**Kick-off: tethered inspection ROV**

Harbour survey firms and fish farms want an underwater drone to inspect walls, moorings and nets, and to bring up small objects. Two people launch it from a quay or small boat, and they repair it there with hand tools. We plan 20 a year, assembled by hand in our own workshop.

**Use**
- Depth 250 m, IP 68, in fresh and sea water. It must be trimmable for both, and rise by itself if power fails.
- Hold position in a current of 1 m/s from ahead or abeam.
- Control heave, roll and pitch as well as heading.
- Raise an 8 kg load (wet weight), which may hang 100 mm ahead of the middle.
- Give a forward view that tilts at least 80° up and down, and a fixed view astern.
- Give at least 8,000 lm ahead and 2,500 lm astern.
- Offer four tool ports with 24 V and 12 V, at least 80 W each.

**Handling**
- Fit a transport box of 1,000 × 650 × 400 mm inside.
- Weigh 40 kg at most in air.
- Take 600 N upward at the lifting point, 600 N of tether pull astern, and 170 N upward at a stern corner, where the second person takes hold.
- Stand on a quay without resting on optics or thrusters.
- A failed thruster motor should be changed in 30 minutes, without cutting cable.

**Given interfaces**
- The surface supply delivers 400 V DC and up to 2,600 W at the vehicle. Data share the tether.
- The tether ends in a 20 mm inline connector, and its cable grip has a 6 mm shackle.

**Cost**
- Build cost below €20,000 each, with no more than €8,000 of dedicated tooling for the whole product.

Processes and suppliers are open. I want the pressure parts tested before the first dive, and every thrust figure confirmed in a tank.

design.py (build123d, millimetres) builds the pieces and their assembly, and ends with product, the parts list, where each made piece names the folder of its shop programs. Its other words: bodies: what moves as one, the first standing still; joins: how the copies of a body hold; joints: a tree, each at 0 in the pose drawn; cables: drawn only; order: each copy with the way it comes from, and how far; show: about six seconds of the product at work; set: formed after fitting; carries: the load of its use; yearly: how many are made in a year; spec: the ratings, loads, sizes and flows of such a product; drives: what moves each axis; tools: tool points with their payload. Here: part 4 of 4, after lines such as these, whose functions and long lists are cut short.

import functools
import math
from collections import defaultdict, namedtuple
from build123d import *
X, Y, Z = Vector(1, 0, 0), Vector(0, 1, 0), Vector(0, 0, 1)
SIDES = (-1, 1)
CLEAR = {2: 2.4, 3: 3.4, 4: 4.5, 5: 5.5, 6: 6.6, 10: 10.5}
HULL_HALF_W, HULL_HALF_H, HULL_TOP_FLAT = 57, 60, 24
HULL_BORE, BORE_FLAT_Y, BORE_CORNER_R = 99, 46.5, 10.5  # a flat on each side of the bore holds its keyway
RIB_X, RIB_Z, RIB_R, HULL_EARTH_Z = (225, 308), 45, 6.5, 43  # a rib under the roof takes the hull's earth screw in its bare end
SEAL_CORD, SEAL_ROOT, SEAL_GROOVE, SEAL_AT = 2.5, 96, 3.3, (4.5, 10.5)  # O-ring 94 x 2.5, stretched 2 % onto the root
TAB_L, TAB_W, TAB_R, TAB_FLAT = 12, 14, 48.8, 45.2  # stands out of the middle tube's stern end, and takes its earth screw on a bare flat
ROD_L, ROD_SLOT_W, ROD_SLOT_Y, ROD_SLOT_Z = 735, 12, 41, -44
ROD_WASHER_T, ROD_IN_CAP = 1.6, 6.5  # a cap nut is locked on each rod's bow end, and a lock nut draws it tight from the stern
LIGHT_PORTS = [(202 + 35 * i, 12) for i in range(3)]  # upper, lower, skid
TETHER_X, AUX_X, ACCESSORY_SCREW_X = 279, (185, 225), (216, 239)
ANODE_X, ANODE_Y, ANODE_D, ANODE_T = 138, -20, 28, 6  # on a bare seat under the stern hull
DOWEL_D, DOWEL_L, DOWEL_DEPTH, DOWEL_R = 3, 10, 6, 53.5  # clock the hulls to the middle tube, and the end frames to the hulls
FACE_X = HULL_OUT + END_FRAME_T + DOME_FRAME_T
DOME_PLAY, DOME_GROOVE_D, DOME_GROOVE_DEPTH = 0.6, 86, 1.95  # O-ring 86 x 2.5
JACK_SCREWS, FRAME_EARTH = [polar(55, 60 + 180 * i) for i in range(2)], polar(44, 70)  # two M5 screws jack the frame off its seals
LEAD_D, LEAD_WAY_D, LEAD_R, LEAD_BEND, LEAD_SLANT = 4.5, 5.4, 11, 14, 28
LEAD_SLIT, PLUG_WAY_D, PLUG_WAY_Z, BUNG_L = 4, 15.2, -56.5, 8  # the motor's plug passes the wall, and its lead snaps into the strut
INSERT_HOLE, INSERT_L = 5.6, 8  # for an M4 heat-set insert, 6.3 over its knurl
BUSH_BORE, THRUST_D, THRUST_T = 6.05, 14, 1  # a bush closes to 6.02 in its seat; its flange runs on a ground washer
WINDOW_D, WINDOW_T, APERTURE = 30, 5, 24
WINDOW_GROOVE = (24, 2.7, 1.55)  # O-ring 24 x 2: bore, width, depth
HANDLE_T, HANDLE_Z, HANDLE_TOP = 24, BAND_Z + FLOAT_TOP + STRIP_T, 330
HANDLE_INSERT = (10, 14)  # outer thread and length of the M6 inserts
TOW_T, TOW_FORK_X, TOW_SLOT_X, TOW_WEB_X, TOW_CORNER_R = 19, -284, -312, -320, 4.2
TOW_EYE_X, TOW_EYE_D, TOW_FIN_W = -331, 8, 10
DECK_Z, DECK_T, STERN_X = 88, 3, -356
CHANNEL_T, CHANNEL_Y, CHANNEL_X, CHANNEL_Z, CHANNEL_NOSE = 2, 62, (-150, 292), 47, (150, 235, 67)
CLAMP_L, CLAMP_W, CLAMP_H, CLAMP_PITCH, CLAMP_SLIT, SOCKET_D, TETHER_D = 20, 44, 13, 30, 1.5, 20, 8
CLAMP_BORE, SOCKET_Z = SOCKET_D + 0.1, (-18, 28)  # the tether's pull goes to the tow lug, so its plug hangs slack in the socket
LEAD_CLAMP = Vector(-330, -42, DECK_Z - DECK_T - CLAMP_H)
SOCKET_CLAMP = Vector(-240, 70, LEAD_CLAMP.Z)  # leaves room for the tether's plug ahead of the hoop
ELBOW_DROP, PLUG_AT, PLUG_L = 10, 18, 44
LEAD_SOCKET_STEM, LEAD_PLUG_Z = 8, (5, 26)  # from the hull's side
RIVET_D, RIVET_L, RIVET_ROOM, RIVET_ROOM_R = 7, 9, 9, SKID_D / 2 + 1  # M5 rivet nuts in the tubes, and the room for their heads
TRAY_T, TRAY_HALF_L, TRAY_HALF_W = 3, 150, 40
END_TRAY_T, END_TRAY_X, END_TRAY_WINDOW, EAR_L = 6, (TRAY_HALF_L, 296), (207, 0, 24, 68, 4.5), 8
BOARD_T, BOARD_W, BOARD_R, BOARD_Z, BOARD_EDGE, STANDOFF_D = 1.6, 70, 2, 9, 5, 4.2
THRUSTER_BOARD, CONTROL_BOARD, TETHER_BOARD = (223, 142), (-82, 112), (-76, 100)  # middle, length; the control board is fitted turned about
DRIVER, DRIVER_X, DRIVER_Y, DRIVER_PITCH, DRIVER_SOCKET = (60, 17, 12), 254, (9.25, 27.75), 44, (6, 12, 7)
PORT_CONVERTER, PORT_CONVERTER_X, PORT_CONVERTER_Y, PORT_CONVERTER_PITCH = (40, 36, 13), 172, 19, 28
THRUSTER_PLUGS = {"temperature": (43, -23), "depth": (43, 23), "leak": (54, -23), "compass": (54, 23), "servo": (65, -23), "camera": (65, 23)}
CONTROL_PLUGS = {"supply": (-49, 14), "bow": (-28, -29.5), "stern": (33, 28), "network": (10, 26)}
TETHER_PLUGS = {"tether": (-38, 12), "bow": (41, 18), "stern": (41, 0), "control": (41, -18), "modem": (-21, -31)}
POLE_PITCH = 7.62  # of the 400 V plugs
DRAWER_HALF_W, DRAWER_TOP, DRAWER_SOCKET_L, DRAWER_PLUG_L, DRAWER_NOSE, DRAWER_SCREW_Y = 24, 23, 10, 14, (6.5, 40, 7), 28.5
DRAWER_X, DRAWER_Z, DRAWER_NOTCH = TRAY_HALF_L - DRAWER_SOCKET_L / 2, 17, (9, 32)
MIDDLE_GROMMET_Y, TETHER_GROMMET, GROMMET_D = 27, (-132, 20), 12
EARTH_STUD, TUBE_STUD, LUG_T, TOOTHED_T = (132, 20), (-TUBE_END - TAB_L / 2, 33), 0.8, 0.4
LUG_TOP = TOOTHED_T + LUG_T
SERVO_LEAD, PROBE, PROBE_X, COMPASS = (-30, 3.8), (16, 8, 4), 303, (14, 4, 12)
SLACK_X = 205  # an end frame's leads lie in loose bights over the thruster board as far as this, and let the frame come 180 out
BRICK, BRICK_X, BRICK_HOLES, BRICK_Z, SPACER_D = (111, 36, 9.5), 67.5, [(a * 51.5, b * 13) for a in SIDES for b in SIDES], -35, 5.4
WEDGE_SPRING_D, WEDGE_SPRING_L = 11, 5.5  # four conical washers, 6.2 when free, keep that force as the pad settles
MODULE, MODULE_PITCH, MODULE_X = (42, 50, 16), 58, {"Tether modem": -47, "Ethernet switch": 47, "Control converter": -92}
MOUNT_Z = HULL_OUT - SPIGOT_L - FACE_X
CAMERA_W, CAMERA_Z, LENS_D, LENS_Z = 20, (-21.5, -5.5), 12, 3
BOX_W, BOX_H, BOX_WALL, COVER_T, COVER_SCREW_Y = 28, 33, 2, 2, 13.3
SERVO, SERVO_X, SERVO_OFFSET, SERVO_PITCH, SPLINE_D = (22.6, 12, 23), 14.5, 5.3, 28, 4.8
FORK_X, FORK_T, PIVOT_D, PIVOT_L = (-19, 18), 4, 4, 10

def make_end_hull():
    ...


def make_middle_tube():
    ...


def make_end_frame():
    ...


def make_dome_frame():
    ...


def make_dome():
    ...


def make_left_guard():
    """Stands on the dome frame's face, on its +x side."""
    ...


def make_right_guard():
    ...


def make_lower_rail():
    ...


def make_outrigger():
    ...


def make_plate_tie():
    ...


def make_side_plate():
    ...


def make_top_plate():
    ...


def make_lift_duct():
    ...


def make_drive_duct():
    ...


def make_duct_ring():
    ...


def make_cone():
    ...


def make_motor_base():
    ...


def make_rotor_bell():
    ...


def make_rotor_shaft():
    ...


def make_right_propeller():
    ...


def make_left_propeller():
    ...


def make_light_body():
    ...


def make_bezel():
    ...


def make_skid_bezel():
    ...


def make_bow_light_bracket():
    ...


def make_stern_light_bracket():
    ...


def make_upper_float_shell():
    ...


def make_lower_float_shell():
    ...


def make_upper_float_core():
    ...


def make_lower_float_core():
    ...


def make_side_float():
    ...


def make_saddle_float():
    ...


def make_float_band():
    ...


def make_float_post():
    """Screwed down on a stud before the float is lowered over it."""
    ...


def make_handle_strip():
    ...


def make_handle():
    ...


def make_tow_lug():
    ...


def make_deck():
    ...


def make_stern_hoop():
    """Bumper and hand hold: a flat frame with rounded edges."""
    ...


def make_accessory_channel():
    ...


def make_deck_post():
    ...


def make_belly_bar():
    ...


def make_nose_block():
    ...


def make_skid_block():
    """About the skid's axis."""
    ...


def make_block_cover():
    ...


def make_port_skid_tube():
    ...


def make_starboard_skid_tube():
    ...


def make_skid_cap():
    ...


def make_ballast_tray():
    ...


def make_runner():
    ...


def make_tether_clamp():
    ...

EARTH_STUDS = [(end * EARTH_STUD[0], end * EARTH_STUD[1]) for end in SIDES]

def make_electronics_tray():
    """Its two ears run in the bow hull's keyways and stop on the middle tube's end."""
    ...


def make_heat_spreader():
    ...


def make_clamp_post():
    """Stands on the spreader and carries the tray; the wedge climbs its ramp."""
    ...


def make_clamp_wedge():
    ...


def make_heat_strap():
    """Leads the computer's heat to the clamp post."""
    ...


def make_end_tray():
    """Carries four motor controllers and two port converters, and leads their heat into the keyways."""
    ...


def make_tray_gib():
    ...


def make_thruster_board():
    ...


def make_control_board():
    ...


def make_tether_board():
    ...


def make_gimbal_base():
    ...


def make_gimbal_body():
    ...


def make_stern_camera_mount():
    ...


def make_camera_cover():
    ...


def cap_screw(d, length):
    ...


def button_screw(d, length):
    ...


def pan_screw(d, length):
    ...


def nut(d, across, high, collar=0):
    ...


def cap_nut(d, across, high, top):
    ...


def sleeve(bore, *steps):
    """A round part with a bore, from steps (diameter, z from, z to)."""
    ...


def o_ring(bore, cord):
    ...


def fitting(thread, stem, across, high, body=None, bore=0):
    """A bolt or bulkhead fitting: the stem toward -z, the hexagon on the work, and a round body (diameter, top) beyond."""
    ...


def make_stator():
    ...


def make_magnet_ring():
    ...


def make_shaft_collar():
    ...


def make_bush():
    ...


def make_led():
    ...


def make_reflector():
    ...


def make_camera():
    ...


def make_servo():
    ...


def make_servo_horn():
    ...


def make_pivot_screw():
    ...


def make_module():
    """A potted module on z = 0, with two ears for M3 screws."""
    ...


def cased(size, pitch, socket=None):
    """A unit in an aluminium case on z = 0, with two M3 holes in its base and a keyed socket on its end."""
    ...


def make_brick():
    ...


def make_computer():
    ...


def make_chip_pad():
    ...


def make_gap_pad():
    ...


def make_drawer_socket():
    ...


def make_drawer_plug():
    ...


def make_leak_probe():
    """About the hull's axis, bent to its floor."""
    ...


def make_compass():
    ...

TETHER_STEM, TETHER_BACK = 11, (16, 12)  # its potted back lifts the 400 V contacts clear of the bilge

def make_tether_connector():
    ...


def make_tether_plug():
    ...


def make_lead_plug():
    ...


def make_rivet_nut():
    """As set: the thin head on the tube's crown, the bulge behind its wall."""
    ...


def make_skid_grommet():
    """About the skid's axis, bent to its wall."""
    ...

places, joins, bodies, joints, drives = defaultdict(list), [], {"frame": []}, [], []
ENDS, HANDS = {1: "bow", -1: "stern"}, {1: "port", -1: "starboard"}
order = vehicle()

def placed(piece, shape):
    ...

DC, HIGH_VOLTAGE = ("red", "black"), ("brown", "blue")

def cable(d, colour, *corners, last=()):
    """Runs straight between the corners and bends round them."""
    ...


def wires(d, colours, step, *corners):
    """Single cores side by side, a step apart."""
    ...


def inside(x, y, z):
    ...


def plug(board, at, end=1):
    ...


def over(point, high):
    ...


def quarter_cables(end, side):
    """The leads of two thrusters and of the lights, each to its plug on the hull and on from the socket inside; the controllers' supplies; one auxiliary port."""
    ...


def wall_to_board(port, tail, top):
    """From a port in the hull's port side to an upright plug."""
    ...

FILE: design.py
def half_cables(end):
    """A bus converter's 48 V and telemetry to its drawer socket, the data and earth of that end, and what plugs into its thruster board."""
    def here(*points):
        return [inside(end * x, end * y, z) for x, y, z in points]

    def outer(name):
        return plug(THRUSTER_BOARD, THRUSTER_PLUGS[name], end)

    middle = BRICK_Z + BRICK[2] / 2
    yield from wires(4.4, DC, 5 * end * Y, *here((BRICK_X + BRICK[0] / 2, 0, middle), (DRAWER_X + 0.7, 0, middle), (DRAWER_X + 0.7, 0, 0)))
    yield cable(1.6, "grey", *[inside(end * x, -13, z) for x, z in ((BRICK_X + BRICK[0] / 2, middle), (DRAWER_X + 3, middle), (DRAWER_X + 3, 0))])
    start, socket = control(ENDS[end]), inside(end * DRAWER_X, end * 17, DRAWER_TOP)
    yield from wires(2.4, ("grey",) * 3, Vector(1.8, -1.8), start, over(start, 27 + 2 * end), *([] if end > 0 else [inside(-110, -32, 25)]), over(socket, 32), socket)
    for k in (0, 1):
        x, y = MODULE_X["Ethernet switch"] + end * (6 + 6 * k), -8 - 3 * k
        yield cable(2, "grey", *[inside(*p) for p in ((x, -MODULE[1] / 2, -7 - 2.2 * k), (x, -38, -7 - 2.2 * k), (end * DRAWER_X, -38, -7 - 2.2 * k), (end * DRAWER_X, y, -7 - 2.2 * k), (end * DRAWER_X, y, 0))])

    def bight(plug, z, lanes, x=SLACK_X):
        """Up from a plug, in along one lane and back along the other."""
        return [plug, over(plug, z), *here((abs(plug.X) - 16, lanes[0], z), (x, lanes[0], z), (x, lanes[1], z))]

    (x, y), tray_lug, hull_lug, (u, v) = EARTH_STUD, END_TRAY_X[1] + LUG_TOP, RIB_X[1] + LUG_TOP, FRAME_EARTH
    yield cable(2, "green", *here((x, y, -TRAY_T - LUG_TOP), (x, y, -29), (160, 34, -27), (185, 40, -17), (304, 40, -17), (304, y, -14), (304, y, 0), (tray_lug, y, 0)))
    yield cable(2, "green", *here((tray_lug, y, 2), (hull_lug, y, 2), (hull_lug, y, 24), (hull_lug, 2, HULL_EARTH_Z - 1)))
    yield cable(2, "green", *here((hull_lug, 0, HULL_EARTH_Z - 2), (hull_lug, 0, 33.5), (SLACK_X + 12, 0, 33.5), (SLACK_X + 12, u, 33.5), (294, u, 33.5), (304, u, v), (FACE_X + MOUNT_Z - LUG_TOP, u, v)))
    yield cable(1.6, "white", *here((PROBE_X, 0, PROBE[2] - HULL_BORE / 2), (PROBE_X, 0, 30)), over(outer("leak"), 30), outer("leak"))

    camera_lead, back, loop = bight(outer("camera"), 24, (16, 5)), FACE_X + CAMERA_Z[0], FACE_X + MOUNT_Z + 2
    if end > 0:
        yield cable(1.6, "black", *camera_lead, *here((295, 5, 24), (306, -10, 21), (loop, -10, 18), (loop, -10, -19), (loop, 0, -19), (loop, 0, 0), (loop + 5.5, 0, 0)),
                    last=[["camera", inside(back, 0, 0), X]])  # a hanging loop for the tilt
        for k, colour in enumerate(("brown", "red", "yellow"), -1):
            (y, level), z, step = SERVO_LEAD, 22 + 1.2 * k, 1.2 * k
            yield cable(1, colour, *bight(outer("servo") + step * Y, z, (-15, -7)),
                        *here((290, -7, z), (302 + step, y + step, z), (302 + step, y + step, level), (FACE_X - SERVO_OFFSET - SERVO[0] / 2, y + step, level)))
    else:
        yield cable(1.6, "black", *camera_lead, *here((310, 5, 24), (310, 0, 0), (back, 0, 0)))
        level = (BOX_H + COMPASS[1]) / 2
        yield cable(1.6, "white", *bight(outer("compass"), 28, (14, -4), SLACK_X - 8), *here((280, -4, 28), (298, -4, level + 2), (312, -4, level), (back + 1.5, -4, level)))
        for name, side in (("depth", 1), ("temperature", -1)):
            way = wall_to_board(LIGHT_PORTS[1], HULL_HALF_W - LEAD_SOCKET_STEM, plug(THRUSTER_BOARD, (THRUSTER_PLUGS[name][0], side * THRUSTER_PLUGS[name][1])))
            yield cable(2, "white", *[(-p.X, -side * p.Y, p.Z) for p in way])


def control(name):
    return plug(CONTROL_BOARD, CONTROL_PLUGS[name], -1)


def vehicle_cables():
    def way(*points):
        return [inside(*p) for p in points]

    def tether(name):
        return plug(TETHER_BOARD, TETHER_PLUGS[name])

    def pair(d, name, step, *corners):
        """Up from the two poles of a 400 V plug, and on side by side."""
        for s, colour in zip((1, -1), HIGH_VOLTAGE):
            pole = tether(name) + s * POLE_PITCH / 2 * Y
            yield cable(d, colour, pole, over(pole, 35), *[p + step * (s / 2) for p in way(*corners)])

    outlet, (x, y, z) = inside(-TETHER_X - PLUG_AT - PLUG_L, 0, -HULL_HALF_H - ELBOW_DROP), LEAD_CLAMP
    yield cable(TETHER_D, "black", outlet, (-372, 0, outlet.Z), (-372, y, z), (x + 26, y, z), (-274, y, 63), (-230, y, 58), (-180, y, 56), (-62, y, 56), (-62, -y, z),
                (-160, -y, z), (-205, SOCKET_CLAMP.Y, z), SOCKET_CLAMP - SOCKET_Z[0] * X)

    # 400 V runs on the port side, signals and 12 V to starboard
    back, side, port = TETHER_BACK[0] / 2 - TETHER_X, MODULE[1] / 2, MIDDLE_GROMMET_Y
    yield from pair(2.4, "tether", 2.6 * Y, (*TETHER_GROMMET, 35), (*TETHER_GROMMET, -38), (-238, 20, -38), (-258, 1.5, -41), (back - 0.3, 1.5, -41))
    yield cable(2, "green", *way((back - 0.6, -3, -41), (-258, -3, -41), (-238, -21, -38), (EARTH_STUDS[0][0] + 2, EARTH_STUDS[0][1], -38), (EARTH_STUDS[0][0] + 2, EARTH_STUDS[0][1], -TRAY_T - LUG_TOP)))
    x, y = TUBE_STUD
    yield cable(2, "green", *way((x, y, LUG_TOP), (x, y, 29), (x, 14, TAB_FLAT - LUG_TOP), (x, 2, TAB_FLAT - LUG_TOP)))
    middle, inlet = BRICK_Z + BRICK[2] / 2, BRICK_X - BRICK[0] / 2 + 14
    ends = {"bow": [(inlet, 27, middle), (inlet, BRICK[1] / 2, middle)], "stern": [(-inlet, 27, middle), (-inlet, BRICK[1] / 2, middle)],
            "control": [(MODULE_X["Control converter"], 34, -12), (MODULE_X["Control converter"], side, -12)]}
    for k, (name, rest) in enumerate(ends.items(), -1):
        yield from pair(2, name, Vector(-1.5, 1.5) * (0.5 if k else 1), (-2.1 * k, port - 0.7 * k, 30), (-2.1 * k, port - 0.7 * k, -13), *rest)
    for k, colour in enumerate(DC):
        y, z = 8.5 + 4 * k, -24 + 3.6 * k
        yield cable(3.6, colour, *way((DRAWER_X + 0.7, y, 0), (DRAWER_X + 0.7, y, z + 7), (DRAWER_X - 2, 32 + 2 * k, z), (2 - DRAWER_X, 32 + 2 * k, z), (-DRAWER_X - 0.7, y, z + 7), (-DRAWER_X - 0.7, y, 0)))

    converter, modem, switch = (MODULE_X[name] for name in ("Control converter", "Tether modem", "Ethernet switch"))
    yield from wires(1.5, DC, 2 * X, *way((converter + 14, -side, -14), (converter + 14, -31, -14), (modem - 14, -31, -14), (modem - 14, -side, -14)))
    yield from wires(1.5, DC, 2 * X, *way((converter + 4, -side, -15), (converter + 4, -37, -15), (switch + 14, -37, -15), (switch + 14, -side, -15)))
    yield from wires(1.8, DC, 2 * Y, *way((converter - 12, -side, -12), (converter - 12, -34, -12), (-2, -port, -12), (-2, -port, 27)), over(control("supply"), 27), control("supply"))
    yield cable(2, "grey", tether("modem"), over(tether("modem"), 21), *way((0.5, -port - 2.8, 21), (0.5, -port - 2.8, -9), (modem + 14, -33, -9), (modem + 14, -side, -9)))
    yield cable(2, "grey", *way((modem + 4, -side, -17), (modem + 4, -33, -18), (switch - 4, -33, -18), (switch - 4, -side, -17)))
    yield cable(2, "grey", control("network"), over(control("network"), 24), *way((2.4, -port - 1, 24), (2.4, -port - 1, -12), (switch - 16, -33, -12), (switch - 16, -side, -12)))


# Rails: 400 V 7 A from the surface case, whose stop button, fuse and insulation trip cut every drive, by the tether socket, the black lead and brown and blue wires
#   to the tether board (5 A, 5 A and 1 A fuses, bleed resistors), and on to the two bus converters and the control converter.
#   48 V 70 A: both bus converters in parallel, joined by thick red and black wires between the drawer sockets (60 A). An end takes 48 A at most:
#   four thrusters 41.2 A, lights 2 A, two ports 4.4 A. Each converter reports its current by a grey cable to its drawer's I2C contacts, and the control board holds the sum to the tether's 2600 W.
#   12 V 5 A from the control converter, which no thruster or tool can pull down, by red and black wires to modem, switch and control board; there 5 V 2 A twice and 3.3 V 0.1 A.
#   24 V 4 A and 12 V 4 A for each auxiliary port from an isolated converter of its own (3 A fuse), off until the pilot enables it; 0.5 mm2 cores in the port's black cable.
# Earth: green wires from the tether connector to the middle tray; from there to the middle tube's tab and to both end trays, and on to each end hull's rib and its end frame.
#   Every lug is screwed down with a toothed washer on a face that is masked in anodising.
# Thrusters, 7.4 A rated and 10.3 A at most, sensorless, with no brake: each by its black lead, plug and socket from its own controller (15 A), which the thruster board feeds
#   (15 A fuse and plug) and steers. The control board's eight PWM outputs come by the grey looms and the drawers, and stop 1 s after the link is lost.
# Lights, 0.33 A each: black leads from the thruster boards' dimmers, which are off unless driven. Tilt servo with its own position sensor, 0.5 A: three wires from the bow thruster board.
# Cameras (USB, 5 V, five-way plugs), depth, temperature and compass (I2C, 3.3 V, four-way plugs) and a leak probe in each end hull plug into the thruster boards, and reach the control board by the drawers.
#   The control board's sensor gives roll and pitch; the heading comes from the compass in the stern dome, clear of the power stage.
# Data, by grey cables: tether board to modem, and six of the switch's eight ports to modem, computer and, by the drawers, the four auxiliary ports.
# Each lead of an end hull lies along its wall and is plugged in at the hull's mouth, the 400 V before the tray goes in and the rest after.
# An end frame's earth, camera, servo and compass leads are joined up while it lies beside the mouth, and their bights are laid in as it goes home.
cables = [*vehicle_cables(), *(c for end in SIDES for c in half_cables(end)), *(c for end in SIDES for side in SIDES for c in quarter_cables(end, side))]


if __name__ == "__main__":
    assembly = Compound(children=[
        *placed("End hull", make_end_hull()),  # End hull
        *placed("Middle tube", make_middle_tube()),  # Middle tube
        *placed("End frame", make_end_frame()),  # End frame
        *placed("Dome frame", make_dome_frame()),  # Dome frame
        *placed("Left guard", make_left_guard()),  # Left guard
        *placed("Right guard", make_right_guard()),  # Right guard
        *placed("Lower rail", make_lower_rail()),  # Lower rail
        *placed("Outrigger", make_outrigger()),  # Outrigger
        *placed("Side plate", make_side_plate()),  # Side plate
        *placed("Top plate", make_top_plate()),  # Top plate
        *placed("Plate tie", make_plate_tie()),  # Plate tie
        *placed("Lift duct", make_lift_duct()),  # Lift duct
        *placed("Drive duct", make_drive_duct()),  # Drive duct
        *placed("Duct ring", make_duct_ring()),  # Duct ring
        *placed("Cone", make_cone()),  # Cone
        *placed("Motor base", make_motor_base()),  # Motor base
        *placed("Rotor bell", make_rotor_bell()),  # Rotor bell
        *placed("Rotor shaft", make_rotor_shaft()),  # Rotor shaft
        *placed("Right propeller", make_right_propeller()),  # Right propeller
        *placed("Left propeller", make_left_propeller()),  # Left propeller
        *placed("Light body", make_light_body()),  # Light body
        *placed("Bezel", make_bezel()),  # Bezel
        *placed("Skid bezel", make_skid_bezel()),  # Skid bezel
        *placed("Bow light bracket", make_bow_light_bracket()),  # Bow light bracket
        *placed("Stern light bracket", make_stern_light_bracket()),  # Stern light bracket
        *placed("Upper float shell", make_upper_float_shell()),  # Upper float shell
        *placed("Lower float shell", make_lower_float_shell()),  # Lower float shell
        *placed("Upper float core", make_upper_float_core()),  # Upper float core
        *placed("Lower float core", make_lower_float_core()),  # Lower float core
        *placed("Side float", make_side_float()),  # Side float
        *placed("Saddle float", make_saddle_float()),  # Saddle float
        *placed("Float band", make_float_band()),  # Float band
        *placed("Float post", make_float_post()),  # Float post
        *placed("Handle strip", make_handle_strip()),  # Handle strip
        *placed("Handle", make_handle()),  # Handle
        *placed("Tow lug", make_tow_lug()),  # Tow lug
        *placed("Deck", make_deck()),  # Deck
        *placed("Stern hoop", make_stern_hoop()),  # Stern hoop
        *placed("Accessory channel", make_accessory_channel()),  # Accessory channel
        *placed("Deck post", make_deck_post()),  # Deck post
        *placed("Belly bar", make_belly_bar()),  # Belly bar
        *placed("Nose block", make_nose_block()),  # Nose block
        *placed("Skid block", make_skid_block()),  # Skid block
        *placed("Block cover", make_block_cover()),  # Block cover
        *placed("Port skid tube", make_port_skid_tube()),  # Port skid tube
        *placed("Starboard skid tube", make_starboard_skid_tube()),  # Starboard skid tube
        *placed("Skid cap", make_skid_cap()),  # Skid cap
        *placed("Ballast tray", make_ballast_tray()),  # Ballast tray
        *placed("Runner", make_runner()),  # Runner
        *placed("Tether clamp", make_tether_clamp()),  # Tether clamp
        *placed("Electronics tray", make_electronics_tray()),  # Electronics tray
        *placed("Heat spreader", make_heat_spreader()),  # Heat spreader
        *placed("Clamp post", make_clamp_post()),  # Clamp post
        *placed("Clamp wedge", make_clamp_wedge()),  # Clamp wedge
        *placed("Heat strap", make_heat_strap()),  # Heat strap
        *placed("End tray", make_end_tray()),  # End tray
        *placed("Tray gib", make_tray_gib()),  # Tray gib
        *placed("Thruster board", make_thruster_board()),  # Thruster board
        *placed("Control board", make_control_board()),  # Control board
        *placed("Tether board", make_tether_board()),  # Tether board
        *placed("Gimbal base", make_gimbal_base()),  # Gimbal base
        *placed("Gimbal body", make_gimbal_body()),  # Gimbal body
        *placed("Stern camera mount", make_stern_camera_mount()),  # Stern camera mount
        *placed("Camera cover", make_camera_cover()),  # Camera cover
        *placed("Insert M3", sleeve(3, (4, -4, 0))),  # Insert M3
        *placed("Insert M4", sleeve(4, (INSERT_HOLE, -INSERT_L, 0))),  # Insert M4
        *placed("Handle insert", sleeve(6, (HANDLE_INSERT[0], -HANDLE_INSERT[1], 0))),  # Handle insert
        *placed("Hull O-ring", o_ring(SEAL_ROOT, SEAL_CORD)),  # Hull O-ring
        *placed("Dome O-ring", o_ring(DOME_GROOVE_D, SEAL_CORD)),  # Dome O-ring
        *placed("Window O-ring", o_ring(WINDOW_GROOVE[0], 2)),  # Window O-ring
        *placed("Dome", make_dome()),  # Dome
        *placed("Window", sleeve(0, (WINDOW_D, -WINDOW_T, 0))),  # Window
        *placed("LED", make_led()),  # LED
        *placed("Reflector", make_reflector()),  # Reflector
        *placed("Stator", make_stator()),  # Stator
        *placed("Magnet ring", make_magnet_ring()),  # Magnet ring
        *placed("Bush", make_bush()),  # Bush
        *placed("Thrust washer", sleeve(5.3, (THRUST_D, 0, THRUST_T))),  # Thrust washer
        *placed("Duct bung", sleeve(0, (PLUG_WAY_D + 0.2, 0, BUNG_L))),  # Duct bung
        *placed("Shaft collar", make_shaft_collar()),  # Shaft collar
        *placed("Penetrator", fitting(10, 8, 14, 4, (12, 10), LEAD_D + 0.1)),  # Penetrator
        *placed("Lead socket", fitting(10, LEAD_SOCKET_STEM, 14, 4, (12, 11))),  # Lead socket
        *placed("Lead plug", make_lead_plug()),  # Lead plug
        *placed("Rivet nut", make_rivet_nut()),  # Rivet nut
        *placed("Skid grommet", make_skid_grommet()),  # Skid grommet
        *placed("Depth sensor", fitting(10, 8, 14, 4, (12, 8))),  # Depth sensor
        *placed("Temperature sensor", fitting(10, 8, 14, 4, (6, 16))),  # Temperature sensor
        *placed("Vent plug", fitting(20, 11, 27, 6, (14, 36))),  # Vent plug
        *placed("Port plug", fitting(10, 8, 14, 4)),  # Port plug
        *placed("Auxiliary connector", fitting(12, 11, 17, 5, (16, 21))),  # Auxiliary connector
        *placed("Tether connector", make_tether_connector()),  # Tether connector
        *placed("Tether plug", make_tether_plug()),  # Tether plug
        *placed("Tether socket", sleeve(0, (SOCKET_D, *SOCKET_Z), (25, -CLAMP_L / 2 - 4, -CLAMP_L / 2))),  # Tether socket
        *placed("Anode", sleeve(CLEAR[5], (ANODE_D, 0, ANODE_T))),  # Anode
        *placed("Strain relief", sleeve(TETHER_D, (SOCKET_D, -CLAMP_L / 2, CLAMP_L / 2))),  # Strain relief
        *placed("Bow camera", make_camera()),  # Bow camera
        *placed("Stern camera", make_camera()),  # Stern camera
        *placed("Servo", make_servo()),  # Servo
        *placed("Servo horn", make_servo_horn()),  # Servo horn

        *placed("Pivot bush", sleeve(PIVOT_D + 0.05, (PIVOT_D + 2, 0, FORK_T), (9, FORK_T, FORK_T + 1))),  # Pivot bush
        *placed("Pivot screw", make_pivot_screw()),  # Pivot screw
        *placed("Grommet", sleeve(8.5, (15, -TRAY_T - 1.5, -TRAY_T), (GROMMET_D, -TRAY_T, 0), (15, 0, 1.5))),  # Grommet
        *placed("Motor controller", cased(DRIVER, DRIVER_PITCH, DRIVER_SOCKET)),  # Motor controller
        *placed("Port converter", cased(PORT_CONVERTER, PORT_CONVERTER_PITCH)),  # Port converter
        *placed("Drawer socket", make_drawer_socket()),  # Drawer socket
        *placed("Drawer plug", make_drawer_plug()),  # Drawer plug
        *placed("Bus converter", make_brick()),  # Bus converter
        *placed("Brick spacer", sleeve(3.2, (SPACER_D, BRICK_Z + BRICK[2], 0))),  # Brick spacer
        *placed("Gap pad", make_gap_pad()),  # Gap pad
        *placed("Chip pad", make_chip_pad()),  # Chip pad
        *placed("Leak probe", make_leak_probe()),  # Leak probe
        *placed("Compass", make_compass()),  # Compass
        *placed("Earth lug", sleeve(3.2, (7, 0, LUG_T))),  # Earth lug
        *placed("Toothed washer", sleeve(3.2, (6, 0, TOOTHED_T))),  # Toothed washer
        *placed("Conical washers", sleeve(5.3, (WEDGE_SPRING_D, 0, WEDGE_SPRING_L))),  # Conical washers
        *placed("Tether modem", make_module()),  # Tether modem
        *placed("Ethernet switch", make_module()),  # Ethernet switch
        *placed("Control converter", make_module()),  # Control converter
        *placed("Computer module", make_computer()),  # Computer module
        *placed("Cap screw M2x5", cap_screw(2, 5)),  # Cap screw M2x5
        *placed("Cap screw M3x10", cap_screw(3, 10)),  # Cap screw M3x10
        *placed("Cap screw M3x25", cap_screw(3, 25)),  # Cap screw M3x25
        *placed("Cap screw M3x35", cap_screw(3, 35)),  # Cap screw M3x35
        *placed("Cap screw M3x40", cap_screw(3, 40)),  # Cap screw M3x40
        *placed("Cap screw M4x12", cap_screw(4, 12)),  # Cap screw M4x12
        *placed("Cap screw M4x20", cap_screw(4, 20)),  # Cap screw M4x20
        *placed("Cap screw M5x16", cap_screw(5, 16)),  # Cap screw M5x16
        *placed("Cap screw M5x30", cap_screw(5, 30)),  # Cap screw M5x30
        *placed("Cap screw M5x35", cap_screw(5, 35)),  # Cap screw M5x35
        *placed("Cap screw M5x40", cap_screw(5, 40)),  # Cap screw M5x40
        *placed("Button screw M3x5", button_screw(3, 5)),  # Button screw M3x5
        *placed("Button screw M3x6", button_screw(3, 6)),  # Button screw M3x6
        *placed("Button screw M3x8", button_screw(3, 8)),  # Button screw M3x8
        *placed("Button screw M3x10", button_screw(3, 10)),  # Button screw M3x10
        *placed("Button screw M3x18", button_screw(3, 18)),  # Button screw M3x18
        *placed("Button screw M4x8", button_screw(4, 8)),  # Button screw M4x8
        *placed("Button screw M4x10", button_screw(4, 10)),  # Button screw M4x10
        *placed("Button screw M4x12", button_screw(4, 12)),  # Button screw M4x12
        *placed("Button screw M4x16", button_screw(4, 16)),  # Button screw M4x16
        *placed("Button screw M5x16", button_screw(5, 16)),  # Button screw M5x16
        *placed("Button screw M5x35", button_screw(5, 35)),  # Button screw M5x35
        *placed("Button screw M6x20", button_screw(6, 20)),  # Button screw M6x20
        *placed("Pan screw M4x8", pan_screw(4, 8)),  # Pan screw M4x8
        *placed("Pan screw M4x16", pan_screw(4, 16)),  # Pan screw M4x16
        *placed("Tapping screw 2.2x6.5", pan_screw(2.2, 6.5)),  # Tapping screw 2.2x6.5
        *placed("Set screw M3x3", sleeve(0, (3, -3, 0))),  # Set screw M3x3
        *placed("Set screw M5x16", sleeve(0, (5, -16, 0))),  # Set screw M5x16
        *placed("Lock nut M3", nut(3, 5.5, 2.4, 4)),  # Lock nut M3
        *placed("Cap nut M5", cap_nut(5, 8, 4, 10)),  # Cap nut M5
        *placed("Cap nut M6", cap_nut(6, 10, 4.8, 12)),  # Cap nut M6
        *placed("Lock nut M6", nut(6, 10, 5.2, 7)),  # Lock nut M6
        *placed("Washer M4", sleeve(4.3, (9, 0, 0.8))),  # Washer M4
        *placed("Washer M5", sleeve(5.3, (10, 0, 1))),  # Washer M5
        *placed("Wide washer M5", sleeve(5.3, (15, 0, CHANNEL_T))),  # Wide washer M5
        *placed("Washer M6", sleeve(6.4, (12, 0, ROD_WASHER_T))),  # Washer M6
        *placed("Tie rod", sleeve(0, (6, -ROD_L, 0))),  # Tie rod
        *placed("Ballast bolt", fitting(10, 16, 16, 6.4)),  # Ballast bolt
        *placed("Ballast nut", nut(10, 16, 8.4, 11.4)),  # Ballast nut
        *placed("Standoff", sleeve(3, (STANDOFF_D, 0, 12))),  # Standoff
        *placed("Dowel", sleeve(0, (DOWEL_D, 0, DOWEL_L))),  # Dowel
    ])

ALLOY, SHEET, ACETAL, STAINLESS = "aluminium 6061-T6", "aluminium 5052-H32", "acetal (POM)", "stainless steel 316"
BLACK, DARK, BLUE, BARE, STEEL = "#17181d anodised aluminium", "#38323c anodised aluminium", "#1c4a86 anodised aluminium", "aluminium", "stainless steel"
POWDER, PLASTIC, CARBON, YELLOW, FOAM, GREEN = "#15171a paint", "#17191d plastic", "#25272d plastic", "#fca800 plastic", "#d9c7a0 plastic", "green plastic"
MOTOR = "frameless outer-rotor motor 2830, potted for flooding, 48 V 500 W, 0.075 N m per root watt"
TILT_SERVO = "metal-geared micro servo 5 V, 0.3 N m, 180 degrees"


def made(piece, material, finish):
    return {piece: {"folder": piece.lower().replace(" ", "_"), "material": material, "finish": finish}}


def bought(name, material, finish, grams, *threads):
    return {"bought": name, "material": material, "finish": finish, "grams": grams, **({"threads": threads} if threads else {})}


def standard(name, finish=STEEL):
    return {"bought": name, "material": STAINLESS, "finish": finish}


def thread(male, d, pitch, start, end):
    return {"male": male, "d": d, "pitch": pitch, "from": start, "to": end}


def stem(d, pitch, length):
    return thread(True, d, pitch, (0, 0, 0), (0, 0, -length))


def base_threads(pitch):
    return [thread(False, 3, 0.5, (s * pitch / 2, 0, 0), (s * pitch / 2, 0, 5)) for s in SIDES]


def thrust(lift, ahead):
    """Turns of all thrusters. A positive turn pulls toward the mouth, so the stern pair runs backward to go ahead."""
    return {j["name"]: lift if j["name"].endswith("lift") else ahead if j["name"].startswith("bow") else -ahead for j in joints if "range" not in j}


# The floats' foam is rigid and closed-cell, 250 kg/m3, good for 305 m; at that density the vehicle weighs 33.8 kg and, with its floats flooded, has 0.2 kg of buoyancy to spare
product = {
    "name": "Inspection ROV with eight thrusters",
    "yearly": 20,
    "pieces": {
        **made("End hull", ALLOY, BLACK),
        **made("Middle tube", ALLOY, BLACK),
        **made("End frame", ALLOY, BLACK),
        **made("Dome frame", ALLOY, BLACK),
        **made("Left guard", SHEET, POWDER),
        **made("Right guard", SHEET, POWDER),
        **made("Lower rail", ALLOY, DARK),
        **made("Outrigger", ALLOY, BLACK),
        **made("Side plate", ALLOY, BLACK),
        **made("Top plate", ALLOY, BLACK),
        **made("Plate tie", ALLOY, BLACK),
        **made("Lift duct", "PA12", CARBON),
        **made("Drive duct", "PA12", CARBON),
        **made("Duct ring", ALLOY, BLUE),
        **made("Cone", "PA12", CARBON),
        **made("Motor base", ALLOY, BLACK),
        **made("Rotor bell", STAINLESS, STEEL),
        **made("Rotor shaft", "stainless steel 316", STEEL),
        **made("Right propeller", "PA12", CARBON),
        **made("Left propeller", "PA12", CARBON),
        **made("Light body", ALLOY, BLACK),
        **made("Bezel", ALLOY, BLACK),
        **made("Skid bezel", ALLOY, BLACK),
        **made("Bow light bracket", ACETAL, PLASTIC),
        **made("Stern light bracket", ACETAL, PLASTIC),
        **made("Upper float shell", "ABS", YELLOW),
        **made("Lower float shell", "ABS", YELLOW),
        **made("Upper float core", "foam", FOAM),
        **made("Lower float core", "foam", FOAM),
        **made("Side float", "foam", CARBON),
        **made("Saddle float", "foam", CARBON),
        **made("Float band", "HDPE", PLASTIC),
        **made("Float post", ALLOY, BLACK),
        **made("Handle strip", ALLOY, BLACK),
        **made("Handle", "HDPE", PLASTIC),
        **made("Tow lug", ALLOY, BLACK),
        **made("Deck", ALLOY, BLACK),
        **made("Stern hoop", ALLOY, DARK),
        **made("Accessory channel", SHEET, BLACK),
        **made("Deck post", ACETAL, PLASTIC),
        **made("Belly bar", ALLOY, BLACK),
        **made("Nose block", ACETAL, PLASTIC),
        **made("Skid block", ACETAL, PLASTIC),
        **made("Block cover", ACETAL, PLASTIC),
        **made("Port skid tube", ALLOY, BLACK),
        **made("Starboard skid tube", ALLOY, BLACK),
        **made("Skid cap", ACETAL, PLASTIC),
        **made("Ballast tray", ACETAL, PLASTIC),
        **made("Runner", "HDPE", PLASTIC),
        **made("Tether clamp", ACETAL, PLASTIC),
        **made("Electronics tray", SHEET, BARE),
        **made("Heat spreader", ALLOY, BARE),
        **made("Clamp post", ALLOY, BARE),
        **made("Clamp wedge", ALLOY, BARE),
        **made("Heat strap", ALLOY, BARE),
        **made("End tray", ALLOY, BARE),
        **made("Tray gib", ALLOY, BARE),
        **made("Thruster board", "FR4", GREEN),
        **made("Control board", "FR4", GREEN),
        **made("Tether board", "FR4", GREEN),
        **made("Gimbal base", "PA12", PLASTIC),
        **made("Gimbal body", "PA12", PLASTIC),
        **made("Stern camera mount", "PA12", PLASTIC),
        **made("Camera cover", "PA12", PLASTIC),
        "Insert M3": {"bought": "INSERT M3x4"},
        "Insert M4": bought("heat-set insert M4 x 8, 6.3 over the knurl, for a 5.6 hole", "brass C360", "brass", 1.1, thread(False, 4, 0.7, (0, 0, 0), (0, 0, -INSERT_L))),
        "Handle insert": bought("threaded insert M6, outside M10 x 1.5, 14 long, A4", STAINLESS, STEEL, 4.5, stem(10, 1.5, HANDLE_INSERT[1]), thread(False, 6, 1, (0, 0, 0), (0, 0, -HANDLE_INSERT[1]))),
        "Hull O-ring": bought("O-ring 94 x 2.5, NBR 70, as stretched onto 96", "rubber NBR", "black rubber", 1.8),
        "Dome O-ring": {"bought": "ORING 86x2.5", "material": "rubber NBR"},
        "Window O-ring": {"bought": "ORING 24x2", "material": "rubber NBR"},
        "Dome": bought("cast acrylic dome port 94 x 7, flanged, 500 m", "acrylic", "clear", 130),
        "Window": bought("frosted acrylic pressure window 30 x 5, lapped to 5 +0/-0.1", "acrylic", "#dfe8ec plastic", 4),
        "LED": bought("LED module with its driver on a 20 mm aluminium star, 48 V 16 W, 2000 lm, with thermal fold-back from 55 C", ALLOY, "white plastic", 2),
        "Reflector": bought("LED reflector 20 mm, 60 degrees", "PC", "chrome", 1),
        "Stator": bought(MOTOR, "electrical steel M270-35A", "copper", 98),
        "Magnet ring": bought(MOTOR, "stainless steel 430", STEEL, 76),
        "Bush": bought("flanged plain bearing 6 x 8 x 8 for use under water, carbon-filled PPS, flange 14 with water grooves", "PPS-GF40", "#55585c plastic", 0.5),
        "Thrust washer": bought("ground thrust washer 5.3 x 14 x 1, A4", STAINLESS, STEEL, 1),
        "Duct bung": bought("rubber plug 8 long, for a 15.2 hole", "rubber CR", "black rubber", 2),
        "Shaft collar": bought("shaft collar 6 x 12 x 8, A4", STAINLESS, STEEL, 5, thread(False, 3, 0.5, (6, 0, 4), (3, 0, 4))),
        "Penetrator": bought("cable penetrator M10 x 1 with face seal, 100 bar", ALLOY, BLACK, 5, stem(10, 1, 8)),
        "Lead socket": bought("underwater bulkhead socket with tails, 3 pins 15 A, 60 bar, M10 x 1 with face seal", ALLOY, BLACK, 7, stem(10, 1, 8), thread(True, 12, 1, (0, 0, 5), (0, 0, 11))),
        "Lead plug": bought("underwater cable plug, 3 pins 15 A, 60 bar, with locking sleeve M12 x 1", "PA6-GF30", PLASTIC, 4, thread(False, 12, 1, (0, 0, 5), (0, 0, 11))),
        "Rivet nut": {**bought("blind rivet nut M5, thin head, for a 7 mm hole", ALLOY, BARE, 0.5, thread(False, 5, 0.8, (0, 0, -3), (0, 0, -RIVET_L))), "set": True},
        "Skid grommet": bought("split grommet for a 16 mm hole in 3 mm sheet", "rubber CR", "black rubber", 1),
        "Depth sensor": bought("pressure sensor 0 to 50 bar, I2C 3.3 V, M10 x 1 with face seal", STAINLESS, STEEL, 14, stem(10, 1, 8)),
        "Temperature sensor": bought("water temperature sensor, I2C 3.3 V, M10 x 1 with face seal", STAINLESS, STEEL, 12, stem(10, 1, 8)),
        "Vent plug": bought("vacuum test port with cap, M20 x 1.5 with face seal", ALLOY, BLACK, 28, stem(20, 1.5, 11)),
        "Port plug": bought("sealing plug M10 x 1 with face seal", ALLOY, BLACK, 4, stem(10, 1, 8)),
        "Auxiliary connector": bought("wet-mate bulkhead connector, 8 pins 5 A, M12 x 1, with sealing cap", STAINLESS, "black rubber", 35, stem(12, 1, 11)),
        "Tether connector": bought("swivel elbow bulkhead connector, 9 pins 600 V 10 A, M20 x 1.5 with face seal, potted back and inner plug", "brass C360", "brass", 115, stem(20, 1.5, TETHER_STEM), thread(True, 16, 1, (PLUG_AT, 0, ELBOW_DROP), (PLUG_AT + 8, 0, ELBOW_DROP))),
        "Tether plug": bought("cable plug, 9 pins 600 V 10 A, with locking sleeve M16 x 1", "PA6-GF30", PLASTIC, 20, thread(False, 16, 1, (0, 0, 0), (0, 0, 8))),
        "Tether socket": bought("flanged inline tether connector, 9 pins 600 V 10 A, 1 kN", "PA6-GF30", PLASTIC, 45),
        "Anode": bought("zinc disc anode 28 x 6", "zinc", "zinc", 25),
        "Strain relief": bought("split cable bush 20 x 8 x 20", "rubber CR", "black rubber", 7),
        "Bow camera": bought("camera module 1080p, 120 degrees, autofocus, USB 5 V 1.5 W", ALLOY, PLASTIC, 16),
        "Stern camera": bought("camera module 1080p, 120 degrees, fixed focus, USB 5 V 1 W", ALLOY, PLASTIC, 14),
        "Servo": bought(TILT_SERVO, "PA6-GF30", "#27408b plastic", 13),
        "Servo horn": bought(TILT_SERVO, "brass C360", "brass", 1, thread(False, 2, 0.4, (3 - SERVO_X, 0, 0), (-4 - SERVO_X, 0, 0))),
        "Pivot bush": bought("flanged bronze plain bearing 4 x 6 x 5", "phosphor bronze", "bronze", 0.9),
        "Pivot screw": bought("shoulder screw 4 x 10, M3 x 4", STAINLESS, STEEL, 2, stem(3, 0.5, FORK_T)),
        "Grommet": bought("grommet for a 12 mm hole in 3 mm sheet", "rubber CR", "black rubber", 0.6),
        "Motor controller": bought("sensorless motor controller 48 V 15 A, PWM input, cooled through its base, with a keyed motor socket", ALLOY, "#27408b paint", 30, *base_threads(DRIVER_PITCH)),
        "Port converter": bought("isolated converter 48 V to 24 V 4 A and 12 V 4 A, 100 W in all, short-circuit proof, with enable input", ALLOY, BARE, 45, *base_threads(PORT_CONVERTER_PITCH)),
        "Drawer socket": bought("floating drawer socket, 2 contacts 60 A and 28 for signals", "PBT-GF30", PLASTIC, 22),
        "Drawer plug": bought("drawer plug for a board, 2 contacts 60 A and 28 for signals", "PBT-GF30", PLASTIC, 24),
        "Bus converter": bought("isolated bus converter 400 V to 48 V, 35 A 1750 W, 97 %, for parallel use, with PMBus telemetry, current limit and thermal cut-out", ALLOY, BLACK, 145),
        "Brick spacer": bought("self-clinching spacer 5.4 x 3.2 x 25.5", ALLOY, BARE, 1),
        "Gap pad": bought("self-adhesive thermal gap pad 0.5 mm, 3 W/mK, with a slip film", "silicone", "#7fa8c9 rubber", 17),
        "Chip pad": bought("self-adhesive thermal gap pad 15 x 15 x 3, ultra-soft, 6 W/mK", "silicone", "#7fa8c9 rubber", 2),
        "Leak probe": bought("self-adhesive leak probe, two contacts, 3.3 V", "ABS", "white plastic", 1),
        "Compass": bought("three-axis compass module, I2C 3.3 V", "ABS", PLASTIC, 1),
        "Earth lug": bought("ring terminal M3, 1.5 mm2", "copper", "tin", 0.2),
        "Toothed washer": bought("toothed washer 3.2 x 6 x 0.4, DIN 6798 A, A4", STAINLESS, STEEL, 0.05),
        "Conical washers": bought("four conical washers 5.3 x 11 x 1.2, DIN 6796, stacked face to face, 6.2 free", "stainless spring steel 301", STEEL, 2.8),
        "Tether modem": bought("power-line Ethernet modem 12 V 3 W", "ABS V0", "grey plastic", 32),
        "Ethernet switch": bought("eight-port Ethernet switch module 12 V 3 W", "ABS V0", "grey plastic", 34),
        "Control converter": bought("isolated converter 400 V to 12 V, 60 W", ALLOY, BARE, 65),
        "Computer module": bought("computer module 55 x 40 with castellated edges, 5 V 7 W, 64 GB", "FR4", GREEN, 14),
        "Cap screw M2x5": standard("ISO4762 M2x5"),
        "Cap screw M3x10": standard("ISO4762 M3x10"),
        "Cap screw M3x25": standard("ISO4762 M3x25"),
        "Cap screw M3x35": standard("ISO4762 M3x35"),
        "Cap screw M3x40": standard("ISO4762 M3x40"),
        "Cap screw M4x12": standard("ISO4762 M4x12"),
        "Cap screw M4x20": standard("ISO4762 M4x20"),
        "Cap screw M5x16": standard("ISO4762 M5x16"),
        "Cap screw M5x30": standard("ISO4762 M5x30"),
        "Cap screw M5x35": standard("ISO4762 M5x35"),
        "Cap screw M5x40": standard("ISO4762 M5x40"),
        "Button screw M3x5": standard("ISO7380 M3x5"),
        "Button screw M3x6": standard("ISO7380 M3x6"),
        "Button screw M3x8": standard("ISO7380 M3x8"),
        "Button screw M3x10": standard("ISO7380 M3x10"),
        "Button screw M3x18": standard("ISO7380 M3x18"),
        "Button screw M4x8": standard("ISO7380 M4x8"),
        "Button screw M4x10": standard("ISO7380 M4x10"),
        "Button screw M4x12": standard("ISO7380 M4x12"),
        "Button screw M4x16": standard("ISO7380 M4x16"),
        "Button screw M5x16": standard("ISO7380 M5x16"),
        "Button screw M5x35": standard("ISO7380 M5x35"),
        "Button screw M6x20": standard("ISO7380 M6x20"),
        "Pan screw M4x8": standard("ISO7045 M4x8"),
        "Pan screw M4x16": standard("ISO7045 M4x16"),
        "Tapping screw 2.2x6.5": standard("TAPPING 2.2x6.5"),
        "Set screw M3x3": standard("ISO4026 M3x3"),
        "Set screw M5x16": standard("ISO4026 M5x16"),
        "Lock nut M3": standard("ISO10511 M3"),
        "Cap nut M5": standard("DIN1587 M5"),
        "Cap nut M6": standard("DIN1587 M6"),
        "Lock nut M6": standard("ISO7040 M6"),
        "Washer M4": standard("ISO7089 M4"),
        "Washer M5": standard("ISO7089 M5"),
        "Wide washer M5": bought("washer 5.3 x 15 x 2, DIN 7349, A4", STAINLESS, STEEL, 2.5),
        "Washer M6": standard("ISO7089 M6"),
        "Tie rod": standard("ROD M6x735", "blackened steel"),
        "Ballast bolt": standard("ISO4017 M10x16"),
        "Ballast nut": standard("ISO7040 M10"),
        "Standoff": standard("STANDOFF M3x12"),
        "Dowel": standard("ISO2338 3x10"),
    },
    "bodies": bodies,
    "joins": joins,
    "joints": joints,
    "drives": drives,
    "tools": [{"on": "Accessory channel-1", "at": [0, 0, DECK_Z - DECK_T], "payload_kg": 8}],
    "cables": cables,
    "order": order,
    "carries": [{"on": ["Deck-1"], "newtons": 80}],
    "show": [{"light": True, "seconds": 0.5},
             {"move": {**thrust(1080, 0), "camera tilt": -60}, "seconds": 1.5, "steady": True},
             {"move": {**thrust(1440, 1440), "camera tilt": 60}, "seconds": 2.5, "steady": True},
             {"move": {**thrust(360, 720), "camera tilt": 0}, "seconds": 1.5, "steady": True}],
    "spec": {"size": [826, 565, 330], "grams": 30250, "volts": 400, "watts": 2600, "ip": 68,
             "loads": [{"on": "Handle-1", "newtons": 600, "way": [0, 0, 1]}, {"on": "Tow lug-1", "newtons": 600, "way": [-1, 0, 0], "at": [TOW_EYE_X, 0, HANDLE_Z + TOW_T / 2]},
                       {"on": "Stern hoop-1", "newtons": 170, "way": [0, 0, 1]}]},
}
